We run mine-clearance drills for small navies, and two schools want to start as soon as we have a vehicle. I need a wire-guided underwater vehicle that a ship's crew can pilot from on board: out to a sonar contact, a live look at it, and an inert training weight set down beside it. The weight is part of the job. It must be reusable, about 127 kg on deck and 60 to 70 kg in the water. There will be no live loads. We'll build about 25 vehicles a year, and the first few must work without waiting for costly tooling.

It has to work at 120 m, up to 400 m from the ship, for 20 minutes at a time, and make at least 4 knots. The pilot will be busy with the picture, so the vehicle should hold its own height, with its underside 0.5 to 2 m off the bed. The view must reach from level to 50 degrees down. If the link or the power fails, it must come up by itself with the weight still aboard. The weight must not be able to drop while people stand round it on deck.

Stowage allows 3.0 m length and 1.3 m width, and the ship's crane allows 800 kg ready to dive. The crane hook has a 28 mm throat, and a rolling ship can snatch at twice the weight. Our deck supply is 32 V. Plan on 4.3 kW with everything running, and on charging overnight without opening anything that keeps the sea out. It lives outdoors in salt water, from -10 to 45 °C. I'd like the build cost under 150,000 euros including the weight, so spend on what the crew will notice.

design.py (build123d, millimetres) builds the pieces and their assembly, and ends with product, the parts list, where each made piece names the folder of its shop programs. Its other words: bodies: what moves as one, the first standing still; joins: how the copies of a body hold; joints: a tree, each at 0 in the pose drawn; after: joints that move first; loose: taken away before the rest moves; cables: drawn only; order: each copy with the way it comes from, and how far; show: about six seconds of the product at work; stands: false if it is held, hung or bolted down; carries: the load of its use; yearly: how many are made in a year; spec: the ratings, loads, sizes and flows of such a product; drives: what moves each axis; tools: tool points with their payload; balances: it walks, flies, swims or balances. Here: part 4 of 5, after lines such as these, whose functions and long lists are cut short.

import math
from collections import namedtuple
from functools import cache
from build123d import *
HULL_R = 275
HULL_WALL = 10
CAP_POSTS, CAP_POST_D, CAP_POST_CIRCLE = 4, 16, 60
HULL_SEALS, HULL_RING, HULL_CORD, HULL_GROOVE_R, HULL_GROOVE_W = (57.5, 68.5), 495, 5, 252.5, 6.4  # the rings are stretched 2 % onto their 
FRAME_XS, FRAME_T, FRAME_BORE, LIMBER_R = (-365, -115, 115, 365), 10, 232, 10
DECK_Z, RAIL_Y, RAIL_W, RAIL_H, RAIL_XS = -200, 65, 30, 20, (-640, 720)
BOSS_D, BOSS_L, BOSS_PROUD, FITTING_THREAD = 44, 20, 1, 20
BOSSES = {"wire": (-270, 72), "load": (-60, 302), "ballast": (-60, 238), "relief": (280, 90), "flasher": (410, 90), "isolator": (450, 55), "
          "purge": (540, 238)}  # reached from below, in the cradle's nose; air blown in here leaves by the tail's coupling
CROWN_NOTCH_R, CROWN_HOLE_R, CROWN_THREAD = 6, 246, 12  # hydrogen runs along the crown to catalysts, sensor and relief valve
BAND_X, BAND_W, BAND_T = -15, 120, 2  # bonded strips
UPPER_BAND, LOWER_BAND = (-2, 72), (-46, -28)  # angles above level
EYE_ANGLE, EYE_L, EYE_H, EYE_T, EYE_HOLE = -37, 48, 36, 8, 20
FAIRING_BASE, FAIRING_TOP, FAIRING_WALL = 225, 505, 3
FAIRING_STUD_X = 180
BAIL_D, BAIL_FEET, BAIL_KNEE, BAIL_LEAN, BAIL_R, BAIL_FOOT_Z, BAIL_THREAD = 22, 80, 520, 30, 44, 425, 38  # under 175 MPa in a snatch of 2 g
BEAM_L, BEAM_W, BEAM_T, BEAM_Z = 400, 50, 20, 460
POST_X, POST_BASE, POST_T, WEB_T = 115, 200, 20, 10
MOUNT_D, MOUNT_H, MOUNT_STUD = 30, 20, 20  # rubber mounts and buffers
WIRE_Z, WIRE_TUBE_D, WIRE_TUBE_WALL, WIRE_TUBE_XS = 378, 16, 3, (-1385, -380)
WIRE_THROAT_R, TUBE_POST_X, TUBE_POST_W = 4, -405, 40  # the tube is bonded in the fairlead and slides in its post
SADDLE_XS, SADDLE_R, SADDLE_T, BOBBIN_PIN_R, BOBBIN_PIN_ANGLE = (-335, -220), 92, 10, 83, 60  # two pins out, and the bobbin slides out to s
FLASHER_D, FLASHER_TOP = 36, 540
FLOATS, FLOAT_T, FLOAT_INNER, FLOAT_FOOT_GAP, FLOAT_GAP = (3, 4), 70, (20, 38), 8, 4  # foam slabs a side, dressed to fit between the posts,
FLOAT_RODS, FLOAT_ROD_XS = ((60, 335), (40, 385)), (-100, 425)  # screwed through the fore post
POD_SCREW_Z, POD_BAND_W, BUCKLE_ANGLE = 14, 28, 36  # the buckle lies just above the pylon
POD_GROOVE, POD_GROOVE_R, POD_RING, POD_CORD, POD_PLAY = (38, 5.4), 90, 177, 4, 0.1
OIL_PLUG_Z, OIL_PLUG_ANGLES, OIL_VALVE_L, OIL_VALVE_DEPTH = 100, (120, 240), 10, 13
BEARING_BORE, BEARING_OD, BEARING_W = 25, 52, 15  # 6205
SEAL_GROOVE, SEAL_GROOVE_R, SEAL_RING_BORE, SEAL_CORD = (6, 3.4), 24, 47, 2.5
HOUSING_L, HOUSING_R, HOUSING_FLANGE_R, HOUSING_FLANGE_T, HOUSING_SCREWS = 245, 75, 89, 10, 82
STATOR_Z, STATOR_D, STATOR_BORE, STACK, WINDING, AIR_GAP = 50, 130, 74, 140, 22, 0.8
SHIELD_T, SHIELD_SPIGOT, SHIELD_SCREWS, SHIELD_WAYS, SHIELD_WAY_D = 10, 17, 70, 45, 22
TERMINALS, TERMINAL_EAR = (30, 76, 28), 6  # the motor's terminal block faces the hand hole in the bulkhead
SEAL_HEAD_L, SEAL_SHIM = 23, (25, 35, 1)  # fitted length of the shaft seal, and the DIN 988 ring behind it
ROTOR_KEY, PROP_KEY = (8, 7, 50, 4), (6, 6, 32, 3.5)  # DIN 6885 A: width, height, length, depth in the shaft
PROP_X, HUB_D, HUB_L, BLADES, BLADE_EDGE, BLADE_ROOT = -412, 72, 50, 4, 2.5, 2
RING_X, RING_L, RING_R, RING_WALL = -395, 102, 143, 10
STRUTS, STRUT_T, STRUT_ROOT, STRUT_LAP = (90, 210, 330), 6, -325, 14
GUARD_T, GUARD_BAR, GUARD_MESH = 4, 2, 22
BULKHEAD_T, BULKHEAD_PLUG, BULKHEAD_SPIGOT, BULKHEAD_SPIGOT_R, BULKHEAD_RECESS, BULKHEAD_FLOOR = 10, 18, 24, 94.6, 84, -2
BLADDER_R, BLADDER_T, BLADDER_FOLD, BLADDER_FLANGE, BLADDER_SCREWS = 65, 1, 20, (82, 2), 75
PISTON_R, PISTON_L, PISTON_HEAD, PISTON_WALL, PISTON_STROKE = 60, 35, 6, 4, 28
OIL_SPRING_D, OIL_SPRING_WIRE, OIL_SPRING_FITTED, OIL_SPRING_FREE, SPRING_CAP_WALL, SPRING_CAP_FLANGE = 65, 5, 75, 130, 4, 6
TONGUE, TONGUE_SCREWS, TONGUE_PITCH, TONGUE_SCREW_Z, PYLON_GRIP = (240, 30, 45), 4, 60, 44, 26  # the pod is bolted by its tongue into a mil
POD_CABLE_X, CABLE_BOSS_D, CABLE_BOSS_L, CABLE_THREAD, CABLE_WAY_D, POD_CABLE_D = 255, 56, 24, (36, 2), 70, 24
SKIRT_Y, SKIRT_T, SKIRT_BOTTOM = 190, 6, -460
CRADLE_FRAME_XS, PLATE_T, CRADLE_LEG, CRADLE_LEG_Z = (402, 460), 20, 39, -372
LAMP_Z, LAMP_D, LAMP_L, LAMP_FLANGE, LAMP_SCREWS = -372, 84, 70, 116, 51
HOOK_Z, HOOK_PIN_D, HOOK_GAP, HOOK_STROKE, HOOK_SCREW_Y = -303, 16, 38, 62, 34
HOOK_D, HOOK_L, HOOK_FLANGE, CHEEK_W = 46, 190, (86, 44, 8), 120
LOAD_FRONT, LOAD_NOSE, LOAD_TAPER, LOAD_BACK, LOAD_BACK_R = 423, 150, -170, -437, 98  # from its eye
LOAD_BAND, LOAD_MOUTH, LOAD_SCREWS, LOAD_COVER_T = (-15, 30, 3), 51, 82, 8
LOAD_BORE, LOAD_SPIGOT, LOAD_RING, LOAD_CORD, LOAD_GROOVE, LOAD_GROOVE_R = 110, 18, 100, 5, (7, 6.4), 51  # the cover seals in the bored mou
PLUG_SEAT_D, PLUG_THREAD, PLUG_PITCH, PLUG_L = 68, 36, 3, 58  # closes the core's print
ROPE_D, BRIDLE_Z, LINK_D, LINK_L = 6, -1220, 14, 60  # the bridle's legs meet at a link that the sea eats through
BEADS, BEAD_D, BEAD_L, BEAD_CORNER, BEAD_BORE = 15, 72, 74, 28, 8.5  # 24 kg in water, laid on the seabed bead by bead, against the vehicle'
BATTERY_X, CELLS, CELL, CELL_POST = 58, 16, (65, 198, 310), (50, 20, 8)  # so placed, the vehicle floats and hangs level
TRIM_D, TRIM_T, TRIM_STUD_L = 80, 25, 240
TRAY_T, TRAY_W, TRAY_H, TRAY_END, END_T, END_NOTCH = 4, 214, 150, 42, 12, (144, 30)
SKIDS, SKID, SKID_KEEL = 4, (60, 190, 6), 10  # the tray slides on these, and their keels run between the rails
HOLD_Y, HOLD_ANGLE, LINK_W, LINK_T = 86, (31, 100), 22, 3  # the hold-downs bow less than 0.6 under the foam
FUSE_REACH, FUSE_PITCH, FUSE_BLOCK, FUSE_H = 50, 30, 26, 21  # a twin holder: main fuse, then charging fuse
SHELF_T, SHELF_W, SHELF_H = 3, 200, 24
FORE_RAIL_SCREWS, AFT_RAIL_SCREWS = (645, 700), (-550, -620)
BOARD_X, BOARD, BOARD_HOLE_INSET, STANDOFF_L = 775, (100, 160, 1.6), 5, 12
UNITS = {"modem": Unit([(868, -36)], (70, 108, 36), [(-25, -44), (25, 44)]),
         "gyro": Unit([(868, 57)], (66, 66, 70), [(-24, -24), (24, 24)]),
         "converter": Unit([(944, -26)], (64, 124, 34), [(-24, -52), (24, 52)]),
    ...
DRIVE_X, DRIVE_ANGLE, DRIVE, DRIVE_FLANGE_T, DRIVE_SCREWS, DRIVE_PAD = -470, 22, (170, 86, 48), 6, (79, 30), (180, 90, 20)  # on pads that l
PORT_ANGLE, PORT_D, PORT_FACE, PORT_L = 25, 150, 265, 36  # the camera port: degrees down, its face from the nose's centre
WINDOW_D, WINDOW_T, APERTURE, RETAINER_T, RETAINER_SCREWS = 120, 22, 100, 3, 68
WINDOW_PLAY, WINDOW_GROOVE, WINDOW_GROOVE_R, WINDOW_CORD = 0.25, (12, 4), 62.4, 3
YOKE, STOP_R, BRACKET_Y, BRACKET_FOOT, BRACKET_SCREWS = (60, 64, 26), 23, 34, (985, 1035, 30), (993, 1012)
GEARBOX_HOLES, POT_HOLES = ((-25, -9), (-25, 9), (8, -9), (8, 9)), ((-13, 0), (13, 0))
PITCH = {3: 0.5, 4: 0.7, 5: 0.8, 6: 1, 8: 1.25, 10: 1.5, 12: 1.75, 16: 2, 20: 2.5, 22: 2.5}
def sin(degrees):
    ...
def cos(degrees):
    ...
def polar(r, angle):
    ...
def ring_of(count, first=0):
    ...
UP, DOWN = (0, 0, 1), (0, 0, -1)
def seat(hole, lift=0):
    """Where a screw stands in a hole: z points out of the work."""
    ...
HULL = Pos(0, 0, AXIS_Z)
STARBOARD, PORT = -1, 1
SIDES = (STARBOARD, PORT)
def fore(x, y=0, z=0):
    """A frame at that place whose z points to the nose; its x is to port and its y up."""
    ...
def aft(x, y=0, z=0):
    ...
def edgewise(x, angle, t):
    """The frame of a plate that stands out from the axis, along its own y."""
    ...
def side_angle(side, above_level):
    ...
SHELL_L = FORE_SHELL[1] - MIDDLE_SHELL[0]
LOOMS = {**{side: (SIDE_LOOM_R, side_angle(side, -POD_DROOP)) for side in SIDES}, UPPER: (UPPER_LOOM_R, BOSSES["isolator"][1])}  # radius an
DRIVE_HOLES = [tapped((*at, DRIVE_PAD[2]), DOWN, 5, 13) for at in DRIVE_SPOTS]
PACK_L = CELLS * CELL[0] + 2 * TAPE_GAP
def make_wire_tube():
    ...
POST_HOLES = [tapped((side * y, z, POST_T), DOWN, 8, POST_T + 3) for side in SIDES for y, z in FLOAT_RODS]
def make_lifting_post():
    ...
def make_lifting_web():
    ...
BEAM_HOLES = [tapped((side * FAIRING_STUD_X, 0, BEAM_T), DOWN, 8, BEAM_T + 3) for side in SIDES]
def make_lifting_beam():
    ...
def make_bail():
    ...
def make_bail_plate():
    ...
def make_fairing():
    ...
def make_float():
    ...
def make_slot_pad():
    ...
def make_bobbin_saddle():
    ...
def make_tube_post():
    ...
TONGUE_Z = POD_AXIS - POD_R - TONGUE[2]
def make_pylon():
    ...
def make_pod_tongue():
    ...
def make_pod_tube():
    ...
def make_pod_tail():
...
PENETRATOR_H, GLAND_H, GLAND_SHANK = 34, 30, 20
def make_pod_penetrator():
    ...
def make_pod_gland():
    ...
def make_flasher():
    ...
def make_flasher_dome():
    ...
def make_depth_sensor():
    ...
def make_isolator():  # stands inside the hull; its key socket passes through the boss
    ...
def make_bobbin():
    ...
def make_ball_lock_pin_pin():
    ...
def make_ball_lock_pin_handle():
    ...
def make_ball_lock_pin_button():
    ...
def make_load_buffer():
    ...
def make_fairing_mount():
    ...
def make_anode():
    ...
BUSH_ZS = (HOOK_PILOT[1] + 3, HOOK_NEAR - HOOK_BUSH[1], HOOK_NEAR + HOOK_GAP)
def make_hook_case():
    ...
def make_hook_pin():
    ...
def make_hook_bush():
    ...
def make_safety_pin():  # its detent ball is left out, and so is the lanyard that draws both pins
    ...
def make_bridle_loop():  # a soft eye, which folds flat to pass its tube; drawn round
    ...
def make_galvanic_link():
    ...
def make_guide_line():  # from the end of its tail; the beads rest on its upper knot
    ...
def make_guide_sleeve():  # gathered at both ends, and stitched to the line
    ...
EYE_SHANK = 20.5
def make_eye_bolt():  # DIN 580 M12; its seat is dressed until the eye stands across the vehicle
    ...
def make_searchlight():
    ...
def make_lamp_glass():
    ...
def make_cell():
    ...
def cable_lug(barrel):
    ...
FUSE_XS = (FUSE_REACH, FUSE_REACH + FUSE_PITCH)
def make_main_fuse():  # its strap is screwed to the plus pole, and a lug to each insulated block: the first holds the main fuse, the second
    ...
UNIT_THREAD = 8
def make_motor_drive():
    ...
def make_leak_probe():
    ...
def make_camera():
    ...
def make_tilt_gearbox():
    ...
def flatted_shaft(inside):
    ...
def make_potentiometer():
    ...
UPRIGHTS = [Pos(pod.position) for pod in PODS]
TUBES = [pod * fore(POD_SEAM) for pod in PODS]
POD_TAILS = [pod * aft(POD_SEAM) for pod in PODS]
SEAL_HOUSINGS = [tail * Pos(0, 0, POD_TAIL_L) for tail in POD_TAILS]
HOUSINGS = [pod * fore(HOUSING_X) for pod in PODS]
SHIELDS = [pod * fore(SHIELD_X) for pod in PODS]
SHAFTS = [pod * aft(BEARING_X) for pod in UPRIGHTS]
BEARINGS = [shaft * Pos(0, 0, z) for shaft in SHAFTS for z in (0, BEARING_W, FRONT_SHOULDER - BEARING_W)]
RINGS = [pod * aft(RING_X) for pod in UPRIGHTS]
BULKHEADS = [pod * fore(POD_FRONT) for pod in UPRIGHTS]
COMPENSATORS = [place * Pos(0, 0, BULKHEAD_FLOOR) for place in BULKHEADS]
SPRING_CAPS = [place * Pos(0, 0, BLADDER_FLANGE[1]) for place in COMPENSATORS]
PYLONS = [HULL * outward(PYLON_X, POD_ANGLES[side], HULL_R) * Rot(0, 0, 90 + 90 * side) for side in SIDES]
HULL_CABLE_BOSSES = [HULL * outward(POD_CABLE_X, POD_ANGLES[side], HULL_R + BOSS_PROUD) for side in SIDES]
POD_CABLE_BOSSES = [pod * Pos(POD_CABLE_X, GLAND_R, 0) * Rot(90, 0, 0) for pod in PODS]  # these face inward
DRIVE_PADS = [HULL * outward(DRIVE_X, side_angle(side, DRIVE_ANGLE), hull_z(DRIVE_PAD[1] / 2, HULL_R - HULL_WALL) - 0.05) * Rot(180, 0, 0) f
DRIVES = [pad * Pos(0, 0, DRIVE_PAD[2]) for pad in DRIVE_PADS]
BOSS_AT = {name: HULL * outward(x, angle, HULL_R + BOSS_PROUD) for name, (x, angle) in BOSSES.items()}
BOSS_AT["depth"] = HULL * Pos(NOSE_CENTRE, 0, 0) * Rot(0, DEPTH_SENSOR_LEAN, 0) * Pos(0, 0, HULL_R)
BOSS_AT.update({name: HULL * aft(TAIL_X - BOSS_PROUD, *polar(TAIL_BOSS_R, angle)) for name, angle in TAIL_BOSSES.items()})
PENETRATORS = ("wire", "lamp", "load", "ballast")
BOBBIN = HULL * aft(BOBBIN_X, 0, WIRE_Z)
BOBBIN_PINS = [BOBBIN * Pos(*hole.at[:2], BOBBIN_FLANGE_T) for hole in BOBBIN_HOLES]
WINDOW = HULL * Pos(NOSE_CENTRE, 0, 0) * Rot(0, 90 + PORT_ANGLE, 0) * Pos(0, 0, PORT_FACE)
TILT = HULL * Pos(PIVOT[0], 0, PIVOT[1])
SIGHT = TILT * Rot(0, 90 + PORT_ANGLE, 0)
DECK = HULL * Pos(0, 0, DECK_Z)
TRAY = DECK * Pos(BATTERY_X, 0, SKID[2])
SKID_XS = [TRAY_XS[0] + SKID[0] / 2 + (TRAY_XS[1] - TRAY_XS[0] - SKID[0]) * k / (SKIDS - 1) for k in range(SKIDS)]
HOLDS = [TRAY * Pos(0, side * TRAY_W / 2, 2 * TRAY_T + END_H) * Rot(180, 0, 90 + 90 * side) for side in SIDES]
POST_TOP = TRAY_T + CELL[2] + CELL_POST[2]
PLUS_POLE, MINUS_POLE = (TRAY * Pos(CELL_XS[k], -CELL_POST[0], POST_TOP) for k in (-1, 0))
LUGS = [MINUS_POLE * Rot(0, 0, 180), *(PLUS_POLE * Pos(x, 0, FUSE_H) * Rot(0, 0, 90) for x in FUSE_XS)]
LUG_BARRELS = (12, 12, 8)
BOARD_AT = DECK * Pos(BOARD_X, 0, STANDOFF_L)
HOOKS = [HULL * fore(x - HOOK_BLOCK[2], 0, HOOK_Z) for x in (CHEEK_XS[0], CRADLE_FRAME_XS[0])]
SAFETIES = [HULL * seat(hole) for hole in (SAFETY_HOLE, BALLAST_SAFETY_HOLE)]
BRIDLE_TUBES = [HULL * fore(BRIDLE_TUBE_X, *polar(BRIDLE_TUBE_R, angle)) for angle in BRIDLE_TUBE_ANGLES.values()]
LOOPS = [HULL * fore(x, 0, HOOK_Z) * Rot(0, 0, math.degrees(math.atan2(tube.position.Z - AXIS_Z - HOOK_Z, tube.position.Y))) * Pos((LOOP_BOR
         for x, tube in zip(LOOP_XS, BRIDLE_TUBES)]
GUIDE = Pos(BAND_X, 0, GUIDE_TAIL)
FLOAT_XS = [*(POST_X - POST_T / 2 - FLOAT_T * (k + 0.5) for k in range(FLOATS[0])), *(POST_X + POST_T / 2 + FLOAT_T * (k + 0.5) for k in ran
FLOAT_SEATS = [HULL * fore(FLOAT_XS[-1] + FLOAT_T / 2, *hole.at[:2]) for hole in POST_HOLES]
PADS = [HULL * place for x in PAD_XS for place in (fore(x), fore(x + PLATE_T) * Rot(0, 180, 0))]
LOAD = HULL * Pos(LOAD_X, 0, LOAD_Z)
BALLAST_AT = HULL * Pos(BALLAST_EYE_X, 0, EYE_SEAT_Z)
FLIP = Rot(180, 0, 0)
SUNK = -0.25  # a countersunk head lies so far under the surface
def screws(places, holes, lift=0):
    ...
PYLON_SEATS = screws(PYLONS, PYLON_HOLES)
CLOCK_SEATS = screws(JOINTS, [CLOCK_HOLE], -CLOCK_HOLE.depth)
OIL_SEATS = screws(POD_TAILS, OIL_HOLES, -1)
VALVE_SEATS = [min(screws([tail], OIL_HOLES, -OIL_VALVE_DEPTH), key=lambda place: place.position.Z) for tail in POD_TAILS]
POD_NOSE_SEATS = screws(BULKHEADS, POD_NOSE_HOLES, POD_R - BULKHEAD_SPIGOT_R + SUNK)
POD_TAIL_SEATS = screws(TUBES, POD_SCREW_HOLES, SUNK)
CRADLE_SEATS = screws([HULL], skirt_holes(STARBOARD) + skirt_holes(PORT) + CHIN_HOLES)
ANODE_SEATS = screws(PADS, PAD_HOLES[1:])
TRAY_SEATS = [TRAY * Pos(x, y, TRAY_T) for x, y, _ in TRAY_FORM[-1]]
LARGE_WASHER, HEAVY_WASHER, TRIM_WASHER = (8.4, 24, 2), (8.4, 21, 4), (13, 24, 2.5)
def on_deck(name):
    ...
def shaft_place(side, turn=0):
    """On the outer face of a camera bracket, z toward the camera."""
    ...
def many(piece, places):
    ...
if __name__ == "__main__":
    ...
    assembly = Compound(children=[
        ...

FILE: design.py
        HULL * fore(WIRE_TUBE_XS[0], 0, WIRE_Z) * make_wire_tube(),  # Wire tube-1
        HULL * fore(TUBE_POST_X, 0, WIRE_Z) * make_tube_post(),  # Tube post-1
        *many(make_bobbin_saddle(), [HULL * fore(x, 0, WIRE_Z) for x in SADDLE_XS]),  # Bobbin saddle
        BOBBIN * make_bobbin(),  # Wire bobbin-1
        *many(make_ball_lock_pin_pin(), BOBBIN_PINS),  # Bobbin pin
        *many(make_ball_lock_pin_handle(), BOBBIN_PINS),  # Bobbin pin handle
        *many(make_ball_lock_pin_button(), BOBBIN_PINS),  # Bobbin pin button
        *many(make_lifting_post(), [HULL * fore(side * POST_X - POST_T / 2) for side in SIDES]),  # Lifting post
        HULL * edgewise(0, 90, WEB_T) * Pos(0, HULL_R, 0) * make_lifting_web(),  # Lifting web-1
        HULL * Pos(0, 0, BEAM_Z) * make_lifting_beam(),  # Lifting beam-1
        HULL * Pos(0, 0, BAIL_FOOT_Z) * make_bail(),  # Bail-1
        HULL * Pos(0, 0, BEAM_Z + BEAM_T) * make_bail_plate(),  # Bail plate-1
        *many(washer(23, 39, 3), [HULL * Pos(side * BAIL_FEET, 0, BEAM_Z) * FLIP for side in SIDES]),  # Bail washer
        *many(nut(BAIL_D, 17, 5), [HULL * Pos(side * BAIL_FEET, 0, BEAM_Z - 3) * FLIP for side in SIDES]),  # Bail nut
        *many(make_float(), [HULL * fore(x) * Rot(0, 90 - 90 * side, 0) * Pos(0, 0, -FLOAT_T / 2) for x in FLOAT_XS for side in SIDES]),  # Float
        *many(threaded_rod(8, FLOAT_ROD_XS[1] - FLOAT_ROD_XS[0]), [HULL * fore(FLOAT_ROD_XS[1], *hole.at[:2]) for hole in POST_HOLES]),  # Float rod, thread lock
        *many(washer(*LARGE_WASHER), FLOAT_SEATS),  # Float washer
        *many(nut(8, 6.8, 2.4), [place * Pos(0, 0, LARGE_WASHER[2]) for place in FLOAT_SEATS]),  # Float nut
        *many(make_fairing_mount(), screws([HULL * Pos(0, 0, BEAM_Z)], BEAM_HOLES)),  # Fairing mount
        HULL * make_fairing(),  # Fairing-1
        HULL * Pos(0, 0, FAIRING_TOP) * make_slot_pad(),  # Slot pad-1
        *many(washer(*LARGE_WASHER), [HULL * Pos(side * FAIRING_STUD_X, 0, z) for z in (BEAM_Z + BEAM_T + MOUNT_H, FAIRING_TOP) for side in SIDES]),  # Fairing washer
        *many(nut(8, 6.8, 2.4), [HULL * Pos(side * FAIRING_STUD_X, 0, FAIRING_TOP + LARGE_WASHER[2]) for side in SIDES]),  # Fairing nut
        BOSS_AT["flasher"] * make_flasher(),  # Flasher-1
        HULL * Pos(BOSSES["flasher"][0], 0, FLASHER_TOP - 20) * make_flasher_dome(),  # Flasher dome-1
        BOSS_AT["depth"] * make_depth_sensor(),  # Depth sensor-1
        BOSS_AT["isolator"] * Pos(0, 0, -BOSS_L) * FLIP * make_isolator(),  # Isolator switch-1
        *many(make_penetrator(), [BOSS_AT[name] for name in PENETRATORS]),  # Hull penetrator
        *many(make_pylon(), PYLONS),  # Pylon
        *many(make_pod_tongue(), [pylon * Pos(0, 0, TONGUE_Z) for pylon in PYLONS]),  # Pod tongue
        *many(make_pod_penetrator(), HULL_CABLE_BOSSES),  # Pod penetrator
        *many(make_pod_gland(), POD_CABLE_BOSSES),  # Pod gland
        *many(cap_screw(12, 50), PYLON_SEATS),  # Pylon screw, thread lock
        *many(make_pod_tube(), TUBES),  # Pod tube
        *many(make_pod_bulkhead(), BULKHEADS),  # Pod bulkhead
        *many(make_bladder(), COMPENSATORS),  # Oil bladder
        *many(make_oil_piston(), [place * Pos(0, 0, BLADDER_T) for place in COMPENSATORS]),  # Oil piston
        *many(make_oil_spring(), [place * Pos(0, 0, BLADDER_T + PISTON_HEAD) for place in COMPENSATORS]),  # Oil spring
        *many(make_spring_cap(), SPRING_CAPS),  # Spring cap
        *many(cap_screw(4, 16), screws(BULKHEADS, BLADDER_HOLES, BLADDER_FLANGE[1] + SPRING_CAP_FLANGE)),  # Bladder screw, thread lock
        *many(make_oil_valve(), VALVE_SEATS),  # Oil valve
        *many(set_screw(10, 8), OIL_SEATS),  # Oil plug
        *many(make_pod_nose(), [place * Pos(0, 0, BULKHEAD_T) for place in BULKHEADS]),  # Pod nose
        *many(sunk_screw(5, 16), POD_NOSE_SEATS),  # Pod nose screw, thread lock
        *many(make_pod_tail(), POD_TAILS),  # Pod tail
        *many(o_ring(2 * POD_GROOVE_R, POD_CORD), [tail * Pos(0, 0, -POD_GROOVE[0] - POD_GROOVE[1] / 2) for tail in POD_TAILS]),  # Pod O-ring
        *many(sunk_screw(6, 20), POD_TAIL_SEATS),  # Pod tail screw
        *many(make_pod_band(), [tube * Rot(0, 0, 90 - side * BUCKLE_ANGLE) for side, tube in zip(SIDES, TUBES)]),  # Pod band
        *many(make_motor_housing(), HOUSINGS),  # Motor housing
        *many(cap_screw(6, 20), [place * Pos(*hole.at[:2], HOUSING_FLANGE_T) for place in HOUSINGS for hole in HOUSING_FLANGE_HOLES]),  # Housing screw, thread lock
        *many(make_stator(), [place * Pos(0, 0, STATOR_Z) for place in HOUSINGS]),  # Propulsion stator
        *many(make_motor_shield(), SHIELDS),  # Motor shield
        *many(cap_screw(5, 20), screws(SHIELDS, SHIELD_SCREW_HOLES)),  # Shield screw, thread lock
        *many(make_terminal_block(), [place * Pos(0, 0, SHIELD_T) for place in SHIELDS]),  # Motor terminal block
        *many(cap_screw(4, 16), screws(SHIELDS, TERMINAL_HOLES, TERMINAL_EAR)),  # Terminal block screw, thread lock
        *many(make_propeller_shaft(), SHAFTS),  # Propeller shaft
        *many(make_rotor(), [shaft * Pos(0, 0, ROTOR_SHOULDER) for shaft in SHAFTS]),  # Propulsion rotor
        *many(key(*ROTOR_KEY), [shaft * Pos(KEYWAYS[0][1] - ROTOR_KEY[3], 0, KEYWAYS[0][2]) for shaft in SHAFTS]),  # Rotor key
        *many(key(*PROP_KEY), [shaft * Pos(KEYWAYS[1][1] - PROP_KEY[3], 0, KEYWAYS[1][2]) for shaft in SHAFTS]),  # Propeller key
        *many(make_bearing_inner(), BEARINGS),  # Bearing inner ring
        *many(make_bearing_outer(), BEARINGS),  # Bearing outer ring
        *many(make_circlip(), [shaft * Pos(0, 0, 2 * BEARING_W) for shaft in SHAFTS]),  # Circlip
        *many(washer(*SEAL_SHIM), [shaft * Pos(0, 0, SEAL_SHIM_Z) for shaft in SHAFTS]),  # Seal shim
        *many(make_seal_housing(), SEAL_HOUSINGS),  # Seal housing
        *many(o_ring(2 * SEAL_GROOVE_R, SEAL_CORD), [place * Pos(0, 0, -SEAL_GROOVE[0] - SEAL_GROOVE[1] / 2) for place in SEAL_HOUSINGS]),  # Seal O-ring
        *many(make_seal_cup(), [place * Pos(0, 0, SEAL_FACE_Z) for place in SEAL_HOUSINGS]),  # Shaft seal cup
        *many(make_seal_seat(), [place * Pos(0, 0, SEAL_FACE_Z) for place in SEAL_HOUSINGS]),  # Shaft seal seat
        *many(make_seal_head(), [place * Pos(0, 0, SEAL_FACE_Z) for place in SEAL_HOUSINGS]),  # Shaft seal head
        *many(sunk_screw(5, 16), screws(SEAL_HOUSINGS, SEAL_HOLES, SUNK)),  # Seal screw, thread lock
        SHAFTS[0] * Pos(0, 0, PROP_SHOULDER) * make_starboard_propeller(),  # Starboard propeller-1
        SHAFTS[1] * Pos(0, 0, PROP_SHOULDER) * make_port_propeller(),  # Port propeller-1
        *many(washer(17, 30, 3), [shaft * Pos(0, 0, PROP_SHOULDER + HUB_L) for shaft in SHAFTS]),  # Propeller washer
        *many(nut(16, 14.8, 4.8), [shaft * Pos(0, 0, PROP_SHOULDER + HUB_L + 3) for shaft in SHAFTS]),  # Propeller nut
        *many(make_propeller_ring(), RINGS),  # Propeller ring
        *many(make_ring_strut(), [pod * edgewise(RING_X, a, STRUT_T) for pod in UPRIGHTS for a in STRUTS]),  # Ring strut
        *many(make_front_guard(), [pod * Rot(a + 60, 0, 0) * fore(RING_X) for pod in UPRIGHTS for a in STRUTS]),  # Front guard
        *many(make_aft_guard(), [ring * Pos(0, 0, RING_L) for ring in RINGS]),  # Aft guard
        *many(button_screw(4, 12), screws(RINGS, RING_HOLES, GUARD_T)),  # Guard screw, thread lock
        *many(make_cradle_frame(), [HULL * fore(x) for x in CRADLE_FRAME_XS]),  # Cradle frame
        *many(make_bridle_tube(), BRIDLE_TUBES),  # Bridle tube
        HULL * stay_place(STARBOARD) * make_starboard_stay(),  # Starboard stay-1
        HULL * stay_place(PORT) * make_port_stay(),  # Port stay-1
        HULL * make_starboard_skirt(),  # Starboard skirt-1
        HULL * make_port_skirt(),  # Port skirt-1
        HULL * make_cradle_nose(),  # Cradle nose-1
        *many(washer(*HEAVY_WASHER), CRADLE_SEATS),  # Cradle washer
        *many(button_screw(8, 25), [place * Pos(0, 0, HEAVY_WASHER[2]) for place in CRADLE_SEATS]),  # Cradle screw
        HULL * LAMP * make_searchlight(),  # Searchlight-1
        HULL * LAMP * make_lamp_glass(),  # Searchlight glass-1
        *many(sunk_screw(5, 16), screws([HULL], LAMP_HOLES, SUNK)),  # Searchlight screw
        *many(make_hook_cheek(), [HULL * fore(x) for x in CHEEK_XS]),  # Hook cheek
        *many(make_hook_block(), HOOKS),  # Hook block
        *many(make_hook_bush(), [hook * Pos(0, 0, z) for hook in HOOKS for z in BUSH_ZS]),  # Hook bush
        *many(make_hook_case(), HOOKS),  # Release actuator
        *many(make_hook_pin(), HOOKS),  # Release pin
        *many(make_safety_pin(), SAFETIES),  # Safety pin
        *many(cap_screw(6, 20), [hook * Pos(side * HOOK_SCREW_Y, 0, -HOOK_FLANGE[2]) * FLIP for hook in HOOKS for side in SIDES]),  # Actuator screw, thread lock
        *many(make_load_pad(), PADS),  # Load pad
        *many(make_load_buffer(), screws(PADS, PAD_HOLES[:1])),  # Load buffer
        *many(make_anode(), ANODE_SEATS),  # Anode
        *many(cap_screw(6, 20), screws(PADS, PAD_HOLES[1:], 6)),  # Anode screw
        LOAD * make_drill_weight(),  # Drill weight-1
        LOAD * fore(LOAD_FRONT) * make_weight_plug(),  # Weight plug-1
        LOAD * aft(LOAD_BACK + LOAD_GROOVE[0] + LOAD_GROOVE[1] / 2) * o_ring(2 * LOAD_GROOVE_R, LOAD_CORD),  # Weight O-ring-1
        LOAD * aft(LOAD_BACK) * make_weight_cover(),  # Weight cover-1
        *many(cap_screw(8, 20), screws([LOAD], LOAD_HOLES[3:], LOAD_COVER_T)),  # Weight screw, thread lock
        BALLAST_AT * make_drop_ballast(),  # Drop ballast-1
        *many(make_guide_weight(), [GUIDE * Pos(0, 0, k * BEAD_L) for k in range(BEADS)]),  # Guide weight
        Pos(BAND_X, 0, 0) * make_guide_line(),  # Guide line-1
        GUIDE * make_guide_sleeve(),  # Guide sleeve-1
        *many(make_eye_bolt(), [LOAD * Pos(0, 0, LOAD_FLAT), BALLAST_AT]),  # Eye bolt
        HULL * Pos(BAND_X, 0, BRIDLE_Z) * make_galvanic_link(),  # Galvanic link-1
        *many(make_bridle_loop(), LOOPS),  # Bridle loop
        TRAY * make_battery_tray(),  # Battery tray-1
        *many(make_tray_skid(), [TRAY * Pos(x, 0, -SKID[2]) for x in SKID_XS]),  # Tray skid
        *many(make_battery_end(), [TRAY * fore(x, 0, TRAY_T) for x in (-PACK_L / 2 - END_T, PACK_L / 2)]),  # Battery end
        *many(tape(CELL[2] - 20), [TRAY * Pos(way * PACK_L / 2, side * HOLD_Y, TRAY_T + CELL[2] / 2) * Rot(0, -90 * way, 0) for way in SIDES for side in SIDES]),  # End tape
        *many(make_cell(), [TRAY * Pos(x, 0, TRAY_T) * Rot(0, 0, 180 * k) for k, x in enumerate(CELL_XS)]),  # Battery cell
        TRAY * Pos(0, 0, TRAY_T + CELL[2]) * make_battery_cover(),  # Battery cover-1
        *many(make_hold_down(), HOLDS),  # Hold down
        *many(tape(COVER_L), [place * Pos(0, HOLD_Y - TRAY_W / 2, TRAY_T) for place in HOLDS]),  # Top tape
        *many(tape(COVER_L), [TRAY * Pos(0, side * (TRAY_W / 2 - TRAY_T), z) * Rot(90 * side, 0, 0) for z in (TRAY_H / 2, END_H - HOLD_ANGLE[1] / 2) for side in SIDES]),  # Side tape
        *many(cap_screw(6, 16), screws(HOLDS, HOLD_HOLES)),  # Hold down screw
        *many(make_cell_link(), [TRAY * Pos(x + CELL[0] / 2, CELL_POST[0] * (-1) ** k, POST_TOP) for k, x in enumerate(CELL_XS[:-1])]),  # Cell link
        PLUS_POLE * make_main_fuse(),  # Main fuse-1
        *many(cable_lug(LUG_BARRELS[0]), LUGS[:2]),  # Battery lug
        LUGS[2] * cable_lug(LUG_BARRELS[2]),  # Charging lug-1
        *many(cap_screw(8, 16), [TRAY * Pos(x, side * CELL_POST[0], POST_TOP + LINK_T) for x in CELL_XS for side in SIDES] + [lug * Pos(0, 0, LINK_T) for lug in LUGS[1:]]),  # Terminal screw, thread lock
        *many(washer(*LARGE_WASHER), TRAY_SEATS),  # Tray washer
        *many(cap_screw(8, 30), [place * Pos(0, 0, LARGE_WASHER[2]) for place in TRAY_SEATS]),  # Tray screw, thread lock
        DECK * make_fore_shelf(),  # Fore shelf-1
        DECK * make_aft_shelf(),  # Aft shelf-1
        *many(cap_screw(8, 16), [DECK * Pos(x, y, SHELF_T) for x, y, _ in rail_holes(FORE_RAIL_SCREWS + AFT_RAIL_SCREWS)]),  # Shelf screw, thread lock
        *on_deck("modem"),  # Telemetry modem
        *on_deck("gyro"),  # Heading gyro
        *on_deck("converter"),  # DC converter
        *on_deck("relay"),  # Lamp relay
        *on_deck("backup"),  # Backup battery
        *on_deck("branch"),  # Branch fuse box
        *on_deck("contactor"),  # Main contactor
        *on_deck("shunt"),  # Current shunt
        *on_deck("charge"),  # Charging box
        *many(make_motor_drive(), DRIVES),  # Motor drive
        *many(cap_screw(5, 16), screws(DRIVE_PADS, DRIVE_HOLES, DRIVE_FLANGE_T)),  # Drive screw, thread lock
        *many(button_screw(4, 10), [DECK * Pos(x, y, 0) * FLIP for x, y in unit_screws(*FORE_UNITS, *AFT_UNITS)]),  # Unit screw, thread lock
        HULL * Pos(-450, 0, HULL_WALL - HULL_R + 0.05) * make_leak_probe(),  # Leak probe-1
        *many(washer(3, 4.2, STANDOFF_L), [DECK * Pos(BOARD_X + u, v, 0) for u, v in BOARD_HOLES]),  # Board standoff
        BOARD_AT * make_controller_board(),  # Controller board-1
        *many(cap_screw(3, 8), [BOARD_AT * Pos(u, v, BOARD[2]) for u, v in BOARD_HOLES]),  # Board screw
        WINDOW * make_port_seat(),  # Port seat-1
        WINDOW * Pos(0, 0, -WINDOW_GROOVE[0] - WINDOW_GROOVE[1] / 2) * o_ring(WINDOW_D - 1, WINDOW_CORD),  # Window O-ring-1
        WINDOW * Pos(0, 0, WINDOW_T - WINDOW_SEAT) * make_camera_window(),  # Camera window-1
        WINDOW * make_window_retainer(),  # Window retainer-1
        *many(button_screw(4, 12), screws([WINDOW], RETAINER_HOLES)),  # Retainer screw
        TILT * make_motor_bracket(),  # Motor bracket-1
        TILT * make_sensor_bracket(),  # Sensor bracket-1
        *many(cap_screw(5, 16), [DECK * Pos(x, y, 2 * SHELF_T) for x, y in BRACKET_SPOTS]),  # Bracket screw
        *many(nut(5, 4.7, 1.5), [DECK * Pos(x, y, 0) * FLIP for x, y in BRACKET_SPOTS]),  # Bracket nut
        shaft_place(STARBOARD) * make_tilt_gearbox(),  # Tilt gearmotor-1
        shaft_place(STARBOARD, PORT_ANGLE) * flatted_shaft(19),  # Tilt gearmotor shaft-1
        shaft_place(PORT) * make_potentiometer(),  # Tilt potentiometer-1
        shaft_place(PORT, PORT_ANGLE) * flatted_shaft(13),  # Tilt potentiometer shaft-1
        *many(sunk_screw(3, 8), screws([TILT], bracket_holes(STARBOARD) + bracket_holes(PORT), SUNK)),  # Tilt screw
        SIGHT * make_camera_yoke(),  # Camera yoke-1
        SIGHT * make_camera(),  # Camera-1
        *many(set_screw(3, 10), screws([SIGHT], YOKE_HOLES[2:4], 12.5 - YOKE[2] / 2)),  # Yoke set screw, thread lock
        SIGHT * seat(YOKE_HOLES[4]) * set_screw(5, 8),  # Camera set screw, thread lock-1
        SIGHT * seat(YOKE_HOLES[5], -10) * dowel(4, 16),  # Stop pin-1
    ])


# ================================================================ product
YELLOW, ORANGE, TAN = "#f6d80f paint", "#f0481a plastic", "#c08a52 paint"
PLATE, BAR, CAST, A4, DUPLEX = "aluminium 5052-H32", "aluminium 6061-T6", "aluminium A356", "stainless steel 316", "duplex stainless steel 1.4462"


def made(material, finish, *names):
    return {name: {"folder": name.lower().replace(" ", "_"), "material": material, "finish": finish} for name in names}


def stock(bought, *names, finish="stainless steel", material=A4):
    return {name: {"bought": bought, "material": material, "finish": finish} for name in names}


def part(name, bought, material, finish, grams, *threads):
    return {name: {"bought": bought, "material": material, "finish": finish, "grams": grams, **({"threads": list(threads)} if threads else {})}}


def male(d, z0, z1, pitch=0):
    return {"male": True, "d": d, "pitch": pitch or PITCH[d], "from": [0, 0, z0], "to": [0, 0, z1]}


def female(d, x, y, z0, z1):
    return {"male": False, "d": d, "pitch": PITCH[d], "from": [x, y, z0], "to": [x, y, z1]}


def cased(name, key, bought, finish, grams):
    return part(name, bought, "PA6-GF30 with brass inserts" if "plastic" in finish else "brass" if finish == "brass" else "aluminium", finish, grams, *(female(4, u, v, 0, UNIT_THREAD) for u, v in UNITS[key].screws))


def seal(name, bore, cord):  # drawn as it is stretched onto its groove
    return stock(f"ORING {bore:g}x{cord:g}", name, finish="black rubber", material="rubber NBR")


MOTOR = "frameless brushless motor 130 x 140, 32 V, 12 N m, 30 N m peak, 1500 rpm, Hall sensors, for running in oil"
SHAFT_SEAL = "spring-loaded mechanical shaft seal 25 x 40, carbon on ceramic"
RELEASE = "subsea release linear actuator 12 V 2 A, 1500 N, 5 mm/s, stroke 62, self-locking, floating hard-chromed pin, end switches and position potentiometer"
GEARMOTOR = "self-locking worm gear motor 12 V 0.3 A, 3 rpm, 1.5 N m, D shaft 6 mm, with suppression capacitors"
POTENTIOMETER = "servo potentiometer 10k with bronze sleeve bearing, shaft 6 mm"
FLASHER = "subsea xenon flasher 12 V 3 W on a mast, M20 x 1.5, with O-ring"
LOCK_PIN = "ball lock pin 6 x 20, T handle, stainless, 16 kN double shear"
SEARCHLIGHT = "subsea halogen searchlight 32 V 250 W, 300 m, water cooled"

PIECES = {
    **made(PLATE, YELLOW, "Middle shell", "Fore shell", "Socket ring", "Spigot ring", "Nose", "Tail cone", "Tail shell", "Tail cap", "Side cover", "Cradle nose", "Rope eye", "Side fin", "Top fin", "Keel fin", "Bobbin saddle", "Tube post", "Lifting post", "Lifting web",
           "Lifting beam", "Ring strut", "Cradle frame", "Starboard skirt", "Port skirt", "Hook cheek", "Load pad"),
    **made(PLATE, "aluminium", "Hull frame", "Rail chair", "Battery stop", "Trim seat", "Battery tray", "Battery end", "Hold down", "Fore shelf", "Aft shelf", "Motor bracket", "Sensor bracket"),
    **made(PLATE, TAN, "Upper band", "Lower band", "Pinger clamp"),
    **made(PLATE, "black anodised aluminium", "Window retainer"),
    **made(BAR, YELLOW, "Hull boss", "Cable boss", "Handle boss", "Cap post", "Hook block", "Pod tongue", "Pod tube", "Pod bulkhead", "Pod tail", "Seal housing", "Propeller ring",
           "Starboard stay", "Port stay", "Bridle tube", "Port seat", "Front guard", "Aft guard"),
    **made(BAR, "aluminium", "Rail", "Drive pad", "Motor housing", "Motor shield"),
    **made(BAR, "black anodised aluminium", "Lock cup", "Camera yoke", "Spring cap"),
    **made(BAR, "#e8dca8 paint", "Wire tube"),
    **made(CAST, YELLOW, "Pylon"),
    **made(CAST, "black paint", "Starboard propeller", "Port propeller"),
    **made(A4, "stainless steel", "Propeller shaft", "Trim weight", "Guide weight"),
    "Bail": {"folder": "bail", "material": DUPLEX, "finish": "#33373a paint",
             "threads": [{**male(BAIL_D, 0, 0), "from": [side * BAIL_FEET, 0, 0], "to": [side * BAIL_FEET, 0, BAIL_THREAD]} for side in SIDES]},
    **made(DUPLEX, "#33373a paint", "Bail plate"),
    **made("PA12", YELLOW, "Pod nose"),
    **made("PA12", "white plastic", "Tray skid"),
    **made("acetal (POM)", "white plastic", "Oil piston"),
    **made("PC V0", "clear", "Battery cover"),
    **made("PA12", "#f1e6c8 plastic", "Fairlead"),
    **made("ASA", ORANGE, "Fairing"),
    **made("acrylic", "clear", "Camera window"),
    **made("rubber EPDM", "black rubber", "Slot pad"),
    "Drill weight": {"folder": "drill_weight", "material": "cast iron", "finish": "#5c4f28 paint",
                     "threads": [{"male": False, "d": PLUG_THREAD, "pitch": PLUG_PITCH, "from": [LOAD_FRONT + PLUG_NECK, 0, 0], "to": [LOAD_FRONT - PLUG_L, 0, 0]}]},

    "Weight plug": {"folder": "weight_plug", "material": "mild steel S235", "finish": "#8e2416 paint", "threads": [male(PLUG_THREAD, PLUG_RELIEF[1], -PLUG_L, PLUG_PITCH)]},
    **made("mild steel S235", "#8e2416 paint", "Weight cover"),
    **made(A4, "dark grey paint", "Drop ballast"),
    **made("foam", "#d9c9a0 plastic", "Float"),
    **made("copper", "tin", "Cell link"),
    **made("FR4", "green", "Controller board"),
    **stock("ISO7380 M8x20", "Lock screw", finish="blackened steel"),
    **stock("ISO7380 M8x25", "Cradle screw", finish="blackened steel"),
    **stock("ISO7380 M6x16", "Tail cap screw", finish="blackened steel"),
    **stock("ISO7380 M5x35", "Fairlead screw"),
    **stock("ISO7380 M4x10", "Unit screw, thread lock"),
    **stock("ISO7380 M4x12", "Guard screw, thread lock", "Retainer screw"),
    **stock("ISO4762 M3x8", "Board screw"),
    **stock("ISO4762 M4x16", "Bladder screw, thread lock", "Terminal block screw, thread lock"),
    **stock("ISO4762 M5x16", "Drive screw, thread lock", "Bracket screw"),
    **stock("ISO4762 M5x20", "Shield screw, thread lock"),
    **stock("ISO4762 M4x25", "Clamp screw, thread lock"),
    **stock("ISO4762 M6x20", "Housing screw, thread lock", "Actuator screw, thread lock", "Anode screw"),
    **stock("ISO4762 M6x16", "Hold down screw"),
    **stock("ISO4762 M8x16", "Terminal screw, thread lock", "Shelf screw, thread lock"),
    **stock("ISO4762 M8x20", "Weight screw, thread lock"),
    **stock("ISO4762 M8x30", "Tray screw, thread lock"),
    **stock("ISO4762 M12x50", "Pylon screw, thread lock"),
    **stock("ISO10642 M3x8", "Tilt screw"),
    **stock("ISO10642 M5x16", "Pod nose screw, thread lock", "Seal screw, thread lock", "Searchlight screw"),
    **stock("ISO10642 M6x20", "Pod tail screw"),
    **stock("ISO4026 M3x10", "Yoke set screw, thread lock"),
    **stock("ISO4026 M5x8", "Camera set screw, thread lock"),
    **stock("ISO7040 M5", "Fairlead nut", "Bracket nut"),
    **stock("ISO7040 M16", "Propeller nut"),
    **part("Bail nut", "nylon-insert nut DIN 985 M22", A4, "stainless steel", 75, female(BAIL_D, 0, 0, 0, 22)),
    **stock("ISO7040 M8", "Fairing nut", "Float nut"),
    **stock("ISO7040 M12", "Trim nut"),
    **stock("ISO7089 M12", "Trim washer"),
    **stock(f"ROD M12x{TRIM_STUD_L}", "Trim stud, thread lock"),
    **stock(f"ROD M8x{FLOAT_ROD_XS[1] - FLOAT_ROD_XS[0]}", "Float rod, thread lock"),
    **stock("ISO7089 M16", "Propeller washer"),
    **stock("plain washer DIN 125 for M22, 23 x 39 x 3", "Bail washer"),
    **stock("heavy washer DIN 7349 for M8, 8.4 x 21 x 4", "Cradle washer", finish="blackened steel"),
    **stock("large washer ISO7093 M8", "Fairing washer", "Float washer", "Tray washer"),
    **stock("shim ring 25 x 35 x 1, steel, DIN 988", "Seal shim", finish="steel", material="spring steel"),
    **stock("ISO2338 4x16", "Stop pin"),
    **stock("ISO2338 10x16", "Joint dowel"),
    **stock("ISO2338 12x30", "Battery dowel"),
    **stock("STANDOFF M3x12", "Board standoff"),
    **stock("BEARING 6205", "Bearing inner ring", "Bearing outer ring", finish="steel", material="bearing steel 100Cr6"),
    **stock("parallel key DIN6885 A 8 x 7 x 50", "Rotor key"),
    **stock("parallel key DIN6885 A 6 x 6 x 32", "Propeller key"),
    "Circlip": {"bought": "shaft circlip DIN 471 25 x 1.2, groove 23.9 x 1.3", "material": "stainless spring steel 301", "finish": "steel", "flexible": True},
    "Pod band": {"bought": "strap clamp 200 x 28 with buckle, coated stainless steel", "material": A4, "finish": TAN, "grams": 130, "flexible": True},
    **seal("Hull O-ring", HULL_RING, HULL_CORD),
    **seal("Pod O-ring", POD_RING, POD_CORD),
    **seal("Seal O-ring", SEAL_RING_BORE, SEAL_CORD),
    **seal("Weight O-ring", LOAD_RING, LOAD_CORD),
    **seal("Window O-ring", WINDOW_D - 1, WINDOW_CORD),
    **part("Loom grommet", "rubber grommet for a 40 mm hole, 40 x 32, 10 mm panel", "rubber EPDM", "black rubber", 10),
    **part("Tow grommet", "rubber grommet for an 18 mm hole, 18 x 14, 8 mm panel", "rubber EPDM", "white rubber", 3),
    **part("Top tape", "self-adhesive EPDM foam tape 20 x 6", "foam", "black rubber", 19),
    **part("Side tape", "self-adhesive EPDM foam tape 20 x 6", "foam", "black rubber", 19),
    **part("End tape", "self-adhesive EPDM foam tape 20 x 6", "foam", "black rubber", 5),
    **part("Propulsion stator", MOTOR, "laminated steel and potted copper", "copper", 10200),
    **part("Propulsion rotor", MOTOR, "steel with sleeved magnets", "nickel", 3600),
    **part("Shaft seal cup", SHAFT_SEAL, "rubber NBR", "black rubber", 3),
    **part("Shaft seal seat", SHAFT_SEAL, "ceramic", "white plastic", 11),
    **part("Shaft seal head", SHAFT_SEAL, A4, "stainless steel", 55),
    **part("Oil bladder", "fabric-reinforced rolling diaphragm, cylinder 130, piston 120, height 48, flanged", "rubber NBR", "black rubber", 55),  # the 10 litres of oil in each pod are not drawn
    **part("Oil spring", f"compression spring {OIL_SPRING_WIRE} x {OIL_SPRING_D} x {OIL_SPRING_FREE} free, 6 active coils, 4.2 N/mm, closed and ground", A4, "stainless steel", 230),
    **part("Motor terminal block", "screw terminal block, 3 x 35 mm2 200 A and 6 signal poles, oil resistant", "PA6-GF30 with brass inserts", "grey plastic", 170),
    **part("Oil plug", "taper screw plug DIN906 M10x1, stainless, hexagon socket 5, with sealant", A4, "stainless steel", 4, male(10, 0, -8, 1)),
    **part("Oil valve", "screw-in ball check valve M10 x 1 for oil, opens inward at 0.2 bar, soft seat, with sealant", A4, "stainless steel", 5, male(10, 0, -OIL_VALVE_L, 1)),
    **part("Hose coupling", "subsea self-closing hose coupling for air, tight against 30 bar from outside, M20 x 1.5, with O-ring", A4, "stainless steel", 100, male(FITTING_THREAD, 0, -BOSS_L, 1.5)),
    **part("Relief valve", "subsea pressure relief valve, opens outward at 0.2 bar, tight against 30 bar, M20 x 1.5, with O-ring", A4, "stainless steel", 95, male(FITTING_THREAD, 0, -BOSS_L, 1.5)),
    **part("Hydrogen catalyst", "palladium hydrogen recombiner cartridge with flame arrester, 5 l/h, M12 stud", A4, "stainless steel", 90, male(CROWN_THREAD, 0, -FRAME_T)),
    **part("Hydrogen sensor", "two-wire hydrogen switch, opens at 1 %, fed by the charger's pilot loop, M12 stud", "aluminium", "blue paint", 60, male(CROWN_THREAD, 0, -FRAME_T)),
    **part("Charging socket", "capped subsea charging socket, 2 poles 30 A and 2 pilot poles, M20 x 1.5, with O-ring", A4, "black rubber", 150, male(FITTING_THREAD, 0, -24, 1.5)),
    **part("Hull penetrator", "subsea bulkhead connector 6 poles 10 A, M20 x 1.5, with O-ring and keyed plugs", A4, "black rubber", 90, male(FITTING_THREAD, 0, -BOSS_L, 1.5)),
    **part("Pod penetrator", "potted subsea penetrator M36 x 2 with O-ring and tails: 3 x 25 mm2 (110 A, 220 A for 20 s) and 6 signal cores", A4, "black rubber", 480, male(CABLE_THREAD[0], 0, -CABLE_BOSS_L, CABLE_THREAD[1])),
    **part("Pod gland", "marine cable gland M36 x 2 with O-ring, cable 20 to 26 mm, 5 bar, oil resistant", A4, "stainless steel", 240, male(CABLE_THREAD[0], 0, -GLAND_SHANK, CABLE_THREAD[1])),
    **part("Isolator switch", "sealed battery isolator switch 48 V 300 A with a 10 A auxiliary pole, key socket M20 x 1.5, with O-ring", "acetal (POM)", "black plastic", 320, male(FITTING_THREAD, 0, -BOSS_L - 2, 1.5)),
    **part("Depth sensor", "depth pressure sensor 30 bar, 5 V, M20 x 1.5, with O-ring", A4, "stainless steel", 90, male(FITTING_THREAD, 0, -BOSS_L, 1.5)),
    **part("Flasher", FLASHER, "aluminium", "#6b3a2a paint", 480, male(FITTING_THREAD, 0, -BOSS_L, 1.5)),
    **part("Flasher dome", FLASHER, "glass", "clear", 25),
    **part("Pinger", "acoustic locator beacon 37.5 kHz, self-contained, water activated", "aluminium", YELLOW, 240),
    **part("Wire bobbin", "expendable wire bobbin, 1000 m of 1.6 mm coaxial wire, inside payout, free-flooding, with wet-mate socket", "PVC", "grey plastic", 5200),
    **part("Bobbin pin", LOCK_PIN, "stainless steel 304", "stainless steel", 8.6),
    **part("Bobbin pin handle", LOCK_PIN, "pa6", "black plastic", 4.7),
    **part("Bobbin pin button", LOCK_PIN, "aluminium", "red", 0.42),
    **part("Searchlight", SEARCHLIGHT, "aluminium", "black anodised aluminium", 850, *(female(5, *polar(LAMP_SCREWS, a), -SKIRT_T, -SKIRT_T - 12) for a in ring_of(4, 45))),
    **part("Searchlight glass", SEARCHLIGHT, "glass", "clear", 70),
    **part("Release actuator", RELEASE, "aluminium", "black anodised aluminium", 900),
    **part("Release pin", RELEASE, A4, "stainless steel", 215),
    **part("Hook bush", "plain sleeve bush 16 x 18 x 10, fibre-reinforced PPS for use under water, 75 MPa", "PPS-GF40", "dark grey plastic", 1),
    **part("Safety pin", "detent pin 6 x 250 with ring, stainless, 17 kN double shear", A4, "stainless steel", 62),
    **part("Bridle loop", "braided polyester rope 6 mm, 7 kN, with a spliced soft eye", "polyester rope", "#e6e2d4 plastic", 2),
    **part("Galvanic link", "galvanic timed release link, 1 kN, parts after 6 hours in sea water", "magnesium alloy", "zinc", 20),
    **part("Guide line", "braided polyester rope 8 mm, 12 kN, with a spliced eye and stopper knots", "polyester rope", "#e6e2d4 plastic", 75),
    **part("Guide sleeve", "woven polyester chafe sleeve 85 x 1.5", "polyester fabric", "black rubber", 450),
    **part("Load buffer", "parabolic rubber buffer 30 x 30 M8, 35 N/mm, one stud 20 mm, stainless", "rubber EPDM", "black rubber", 33, male(8, 0, -MOUNT_STUD)),
    **part("Fairing mount", "rubber buffer mount 30 x 20 M8, two studs 20 mm, stainless", "rubber EPDM", "black rubber", 50, male(8, 0, -MOUNT_STUD), male(8, MOUNT_H, MOUNT_H + MOUNT_STUD)),
    **part("Anode", "zinc disc anode 40 x 14", "zinc", "zinc", 95),
    **part("Eye bolt", "eye bolt DIN580 M12, 340 kg, stainless steel", A4, "stainless steel", 180, male(12, 0, -EYE_SHANK)),
    **part("Battery cell", "sealed lead-acid traction cell 2 V 145 Ah with recombining vent cap", "lead in polypropylene", "dark grey plastic", 11300,
           *(female(8, 0, side * CELL_POST[0], CELL[2] + CELL_POST[2], CELL[2] - 8) for side in SIDES)),
    **part("Battery lug", "tubular cable lug 35 mm2, M8, with shrink sleeve", "copper", "tin", 20),
    **part("Charging lug", "tubular cable lug 10 mm2, M8, with shrink sleeve", "copper", "tin", 10),
    **part("Main fuse", "twin battery terminal fuse holder 58 V with fuses of 200 A and 40 A, breaks 10 kA, ignition protected", "PA6-GF30 with tinned copper", "black plastic", 130,
           *(female(8, x, 0, FUSE_H, FUSE_H - 16) for x in FUSE_XS)),
    **cased("Charging box", "charge", "charging inlet box 58 V: 40 A fuse and blocking diode", "aluminium", 210),
    **cased("Telemetry modem", "modem", "video and telemetry modem for coaxial wire, 12 V 5 W, with link relay", "grey paint", 380),
    **cased("Heading gyro", "gyro", "heading gyro 12 V 4 W", "grey paint", 700),
    **cased("DC converter", "converter", "DC converter 24 to 48 V in, 12 V 60 W out, fused, with decoupling diode", "aluminium", 420),
    **cased("Lamp relay", "relay", "solid state relay 60 V 20 A DC, fused", "black plastic", 110),
    **cased("Backup battery", "backup", "cased NiMH backup pack 10.8 V 2 Ah, fused, with its own charger for 24 to 48 V", "black plastic", 560),
    **cased("Branch fuse box", "branch", "blade fuse box 58 V, two ways: 15 A and 2 A", "black plastic", 90),
    **cased("Main contactor", "contactor", "normally open DC contactor 48 V 300 A, coil 12 V 4 W", "black plastic", 600),
    **cased("Current shunt", "shunt", "battery monitor: shunt 300 A with voltage, current and temperature outputs", "brass", 280),
    **part("Motor drive", "brushless motor drive 24 to 48 V, 80 A, 180 A peak, Hall inputs, RS-485, cooled through its base", "aluminium", "aluminium", 1300),
    **part("Leak probe", "bilge leak probe", "epoxy", "blue plastic", 5),
    **part("Camera", "low-light video camera 12 V 3 W, barrel 44 mm", "aluminium", "black anodised aluminium", 320),
    **part("Tilt gearmotor", GEARMOTOR, "zinc alloy", "zinc alloy", 147, *(female(3, u, v, 0, -6) for u, v in GEARBOX_HOLES)),
    **part("Tilt gearmotor shaft", GEARMOTOR, "steel", "steel", 8),
    **part("Tilt potentiometer", POTENTIOMETER, "aluminium", "blue paint", 35, *(female(3, u, v, 0, -7) for u, v in POT_HOLES)),
    **part("Tilt potentiometer shaft", POTENTIOMETER, "steel", "steel", 6),
}

FORE, AFT = (1, 0, 0), (-1, 0, 0)
TO_PORT, TO_STARBOARD = (0, 1, 0), (0, -1, 0)


def copies(name, count, first=1):
    return [f"{name}-{k}" for k in range(first, first + count)]


def of_pod(pod, name, count=1):
    """The copies of a piece in pod 0 (starboard) or 1 (port)."""
    return copies(name, count, 1 + pod * count)


def xyz(vector):
    return [round(v, 3) for v in vector]


def along(place, sign=1):
    return xyz(place.z_axis.direction * sign)


def joined(kind, to, names):
    return [[name, to, kind] for name in names]


def put(names, way=None, travel=0, **more):
    return {"put": [names] if isinstance(names, str) else names, **({"from": xyz(way), "travel": travel} if way else {}), **more}


def each(names, places, travel, sign=1):
    """A step for each copy, which comes along the z of its place."""
    return [put(name, along(place, sign), travel) for name, place in zip(names, places)]


def group(name, steps, way=None, travel=0, **more):
    return [{"group": name, "steps": steps}, put("@" + name, way, travel, **more)]


def radial(angle):
    return 0, cos(angle), sin(angle)


POD_NAMES, PROPELLERS = ("starboard", "port"), ("Starboard propeller-1", "Port propeller-1")
SHELLS = ("Middle shell-1", "Fore shell-1")


def rotor_copies(pod):
    return [PROPELLERS[pod], *of_pod(pod, "Bearing inner ring", 3),
            *(f"{name}-{pod + 1}" for name in ("Propeller shaft", "Propulsion rotor", "Rotor key", "Propeller key", "Circlip", "Seal shim", "Shaft seal head", "Propeller washer", "Propeller nut"))]


def pod_joins(pod):
    n = pod + 1
    return [*joined("weld", f"Pylon-{n}", SHELLS),
            *joined("weld", f"Pod tube-{n}", [f"Pod bulkhead-{n}", f"Pod tongue-{n}", f"Cable boss-{n + 2}"]),
            *joined("weld", f"Pod tail-{n}", of_pod(pod, "Ring strut", 3)),
            *joined("weld", f"Propeller ring-{n}", of_pod(pod, "Ring strut", 3)),
            [f"Pod band-{n}", f"Pod tube-{n}", "clamp"],
            [f"Propulsion stator-{n}", f"Motor housing-{n}", "glue"],
            [f"Propulsion rotor-{n}", f"Propeller shaft-{n}", "glue"],
            *joined("press", f"Propeller shaft-{n}", [*of_pod(pod, "Bearing inner ring", 3), f"Shaft seal head-{n}"]),
            [f"Shaft seal cup-{n}", f"Seal housing-{n}", "press"]]


JOINS = [*joined("weld", "Middle shell-1", ["Fore shell-1", "Spigot ring-2", *copies("Hull frame", 3), "Battery stop-1", *copies("Drive pad", 2), *copies("Trim seat", 2, 3), *copies("Hull boss", 3), *copies("Rope eye", 2), "Tube post-1",
                                            *copies("Bobbin saddle", 2), *copies("Lifting post", 2), "Lifting web-1", "Starboard stay-1", "Port stay-1", *copies("Hook cheek", 2), *copies("Load pad", 2)]),
         *joined("weld", "Fore shell-1", ["Socket ring-1", "Hull frame-4", "Rail chair-1", *copies("Trim seat", 2), *copies("Hull boss", 5, 4), *copies("Cable boss", 2), *copies("Cradle frame", 2), *copies("Load pad", 2, 3)]),
         *(join for rail in copies("Rail", 2) for join in joined("weld", rail, [*copies("Hull frame", 4), "Rail chair-1", "Battery stop-1"])),
         *(join for tube in copies("Bridle tube", 2) for join in joined("weld", tube, [*SHELLS, "Cradle frame-1"])),
         ["Hook block-1", "Hook cheek-1", "weld"], ["Hook block-2", "Cradle frame-1", "weld"],
         *([bush, plate, "press"] for bush, plate in zip(copies("Hook bush", 6), ("Hook block-1", *copies("Hook cheek", 2), "Hook block-2", *copies("Cradle frame", 2)))),
         *([f"Joint dowel-{n}", f"Spigot ring-{n}", "press"] for n in (1, 2)),
         *joined("press", "Battery stop-1", copies("Battery dowel", 2)),
         ["Bail plate-1", "Bail-1", "weld"],
         *joined("snap", "Bobbin saddle-1", copies("Bobbin pin", 2)),
         ["Guide sleeve-1", "Guide line-1", "sew"],
         *([bead, under, "rests"] for bead, under in zip(copies("Guide weight", BEADS), ["Guide line-1", *copies("Guide weight", BEADS)])),
         *(join for post in copies("Lifting post", 2) for join in joined("weld", post, ["Lifting web-1", "Lifting beam-1"])),
         *joined("weld", "Nose-1", ["Spigot ring-1", "Hull boss-9", "Port seat-1", *copies("Handle boss", 2)]),
         *joined("weld", "Tail shell-1", ["Socket ring-2", "Tail cone-1"]),
         *joined("weld", "Tail cone-1", [*copies("Hull boss", 2, 10), *copies("Side fin", 4), "Top fin-1", "Keel fin-1", *copies("Cap post", CAP_POSTS)]),
         *joined("weld", "Battery tray-1", copies("Battery end", 2)),
         *joined("glue", "Battery tray-1", [*copies("Tray skid", SKIDS), *copies("Side tape", 2)]),
         *joined("glue", "Middle shell-1", [*copies("Upper band", 2), *copies("Lower band", 2), "Leak probe-1"]),
         ["Side cover-1", "Fore shell-1", "glue"],
         ["Slot pad-1", "Fairing-1", "glue"],
         ["Wire tube-1", "Fairlead-1", "glue"],
         *(join for k in (0, 1) for join in [*joined("glue", f"Battery end-{k + 1}", copies("End tape", 2, 1 + 2 * k)), *joined("glue", f"Hold down-{k + 1}", [f"Top tape-{k + 1}", f"Side tape-{k + 3}"])]),
         *joined("clamp", "Pinger-1", copies("Pinger clamp", 2)),
         *joined("press", "Fore shelf-1", copies("Board standoff", 5)),
         ["Stop pin-1", "Camera yoke-1", "press"],
         *pod_joins(0), *pod_joins(1)]

# ---------------------------------------------------------------- order of assembly
HULL_STEPS = [
    put("Middle shell-1"), put("Fore shell-1", FORE, 50),
    put(copies("Hull frame", 4), FORE, SHELL_L),
    put(["Rail chair-1", *copies("Trim seat", 2)], FORE, 120), put(["Battery stop-1", *copies("Drive pad", 2), *copies("Trim seat", 2, 3)], AFT, 260),
    put("Socket ring-1", FORE, 50),
    put("Spigot ring-2", AFT, 60),
    put(copies("Rail", 2), FORE, 1400),
    *each([*copies("Hull boss", len(BOSSES)), *copies("Cable boss", 2)], [*(BOSS_AT[name] for name in BOSSES), *HULL_CABLE_BOSSES], 40),
    put("Lifting web-1", UP, 120),
    put(copies("Lifting post", 2), UP, 150),
    put("Lifting beam-1", UP, 30),
    put([*copies("Bobbin saddle", 2), "Tube post-1"], UP, 250),
    *each(copies("Pylon", 2), PYLONS, 120),
    put([*copies("Cradle frame", 2), *copies("Hook cheek", 2), *copies("Load pad", 4), "Starboard stay-1", "Port stay-1"], DOWN, 200), put(copies("Hook block", 2), DOWN, 100),
    put(copies("Bridle tube", 2), path=[[-25, 0, 0], [0, 0, -150]]), put("Side cover-1", TO_STARBOARD, 30),
    *(put(f"{name}-{k + 1}", radial(side_angle(side, angle)), 80) for name, angle in (("Rope eye", EYE_ANGLE), ("Lower band", EYE_ANGLE), ("Upper band", sum(UPPER_BAND) / 2)) for k, side in enumerate(SIDES)),
    *(put(copies("Loom grommet", 4, 1 + 4 * k), path=[[20, 0, 0], xyz((0, *polar(-r, angle))), [SHELL_L, 0, 0]]) for k, (r, angle) in enumerate(LOOMS.values())),
    *each(copies("Hull penetrator", 4), [BOSS_AT[name] for name in PENETRATORS], 120),
    *each([*copies("Pod penetrator", 2), "Relief valve-1", "Hose coupling-2"], [*HULL_CABLE_BOSSES, BOSS_AT["relief"], BOSS_AT["purge"]], 120),
    put("Joint dowel-2", along(CLOCK_SEATS[1]), 30), put(copies("Battery dowel", 2), AFT, 200),
    put("Hydrogen sensor-1", path=[[-20, 0, 0], [0, 0, -150], [-400, 0, 0]]), *(put(name, path=[[20, 0, 0], [0, 0, -150], [SHELL_L, 0, 0]]) for name in copies("Hydrogen catalyst", 2)),
    *(put(names, path=[along(place, 70), [-400, 0, 0]]) for pod, place in enumerate(DRIVES) for names in (f"Motor drive-{pod + 1}", of_pod(pod, "Drive screw, thread lock", 4))),
    put("Isolator switch-1", path=[along(BOSS_AT["isolator"], -60), [350, 0, 0]]),
    put("Leak probe-1", path=[[0, 0, -DECK_Z], [-300, 0, 0]])]


def pod_steps(pod):
    n, name, hull_side = pod + 1, POD_NAMES[pod], along(PYLONS[pod], -1)
    inner, outer = of_pod(pod, "Bearing inner ring", 3), of_pod(pod, "Bearing outer ring", 3)
    shaft = [put(f"Propeller shaft-{n}"), put([inner[0], outer[0]], AFT, 180), put([inner[1], outer[1]], AFT, 180), put(f"Circlip-{n}", AFT, 150)]
    stator = [put(f"Motor housing-{n}"), put(f"Propulsion stator-{n}", FORE, HOUSING_L)]
    seal_housing = [put(f"Seal housing-{n}"), put([f"Shaft seal cup-{n}", f"Shaft seal seat-{n}"], FORE, 50), put(f"Seal O-ring-{n}", FORE, 50)]
    drive = [put(f"Pod tail-{n}"),
             *(put(strut, radial(a), 150) for strut, a in zip(of_pod(pod, "Ring strut", 3), STRUTS)),
             put(f"Propeller ring-{n}", AFT, 40),
             *group(f"{name} shaft", shaft, AFT, 700),
             put(f"Rotor key-{n}", TO_PORT, 160),
             put(f"Propulsion rotor-{n}", FORE, 220),
             put([inner[2], outer[2]], FORE, 30),
             *group(f"{name} stator", stator, FORE, 270),
             put(of_pod(pod, "Housing screw, thread lock", 6), FORE, 270),
             put(f"Motor shield-{n}", FORE, 30),
             put(of_pod(pod, "Shield screw, thread lock", 6), FORE, 30),
             put(f"Motor terminal block-{n}", FORE, 30), put(of_pod(pod, "Terminal block screw, thread lock", 2), FORE, 40),
             put(f"Oil valve-{n}", along(VALVE_SEATS[pod]), 40), *each(of_pod(pod, "Oil plug", 2), OIL_SEATS[2 * pod:], 30),
             put(f"Seal shim-{n}", AFT, 160), put(f"Shaft seal head-{n}", AFT, 160),
             *group(f"{name} seal", seal_housing, AFT, 160),
             put(of_pod(pod, "Seal screw, thread lock", 4), AFT, 130),
             put(f"Propeller key-{n}", path=[[0, 20, 0], [-100, 0, 0]]),
             put(PROPELLERS[pod], AFT, 110), put(f"Propeller washer-{n}", AFT, 60), put(f"Propeller nut-{n}", AFT, 60),
             put(f"Aft guard-{n}", AFT, 20),
             put(of_pod(pod, "Guard screw, thread lock", 12)[6:], AFT, 20),
             *(put(guard, radial(a + 60), 150) for guard, a in zip(of_pod(pod, "Front guard", 3), STRUTS)),
             put(of_pod(pod, "Guard screw, thread lock", 12)[:6], FORE, 40),
             put(f"Pod O-ring-{n}", FORE, 300)]
    body = [put(f"Pod tube-{n}"),
            put([f"Pod tongue-{n}", f"Cable boss-{n + 2}"], hull_side, 40),
            put(f"Pod bulkhead-{n}", FORE, 30),
            *group(f"{name} drive", drive, AFT, 370),
            *each(of_pod(pod, "Pod tail screw", 6), POD_TAIL_SEATS[6 * pod:], 90),
            put(f"Pod band-{n}", in_place="tied")]  # wrapped round and buckled
    return [*group(f"{name} pod", body, along(PYLONS[pod]), 150),  # the penetrator's tail is fed in through the cable boss
            *each(of_pod(pod, "Pylon screw, thread lock", TONGUE_SCREWS), PYLON_SEATS[TONGUE_SCREWS * pod:], 70),
            put(f"Pod gland-{n}", path=[along(POD_CABLE_BOSSES[pod], 70), [250, 0, 0]]),  # through the hand hole; then the cores go to the terminal block
            put(f"Oil bladder-{n}", FORE, 60), put(f"Oil piston-{n}", FORE, 60), put(f"Oil spring-{n}", FORE, 60), put(f"Spring cap-{n}", FORE, 100),
            put(of_pod(pod, "Bladder screw, thread lock", len(BLADDER_SPOTS)), FORE, 90),
            put(f"Pod nose-{n}", FORE, 100),
            *each(of_pod(pod, "Pod nose screw, thread lock", 4), POD_NOSE_SEATS[4 * pod:], 30)]
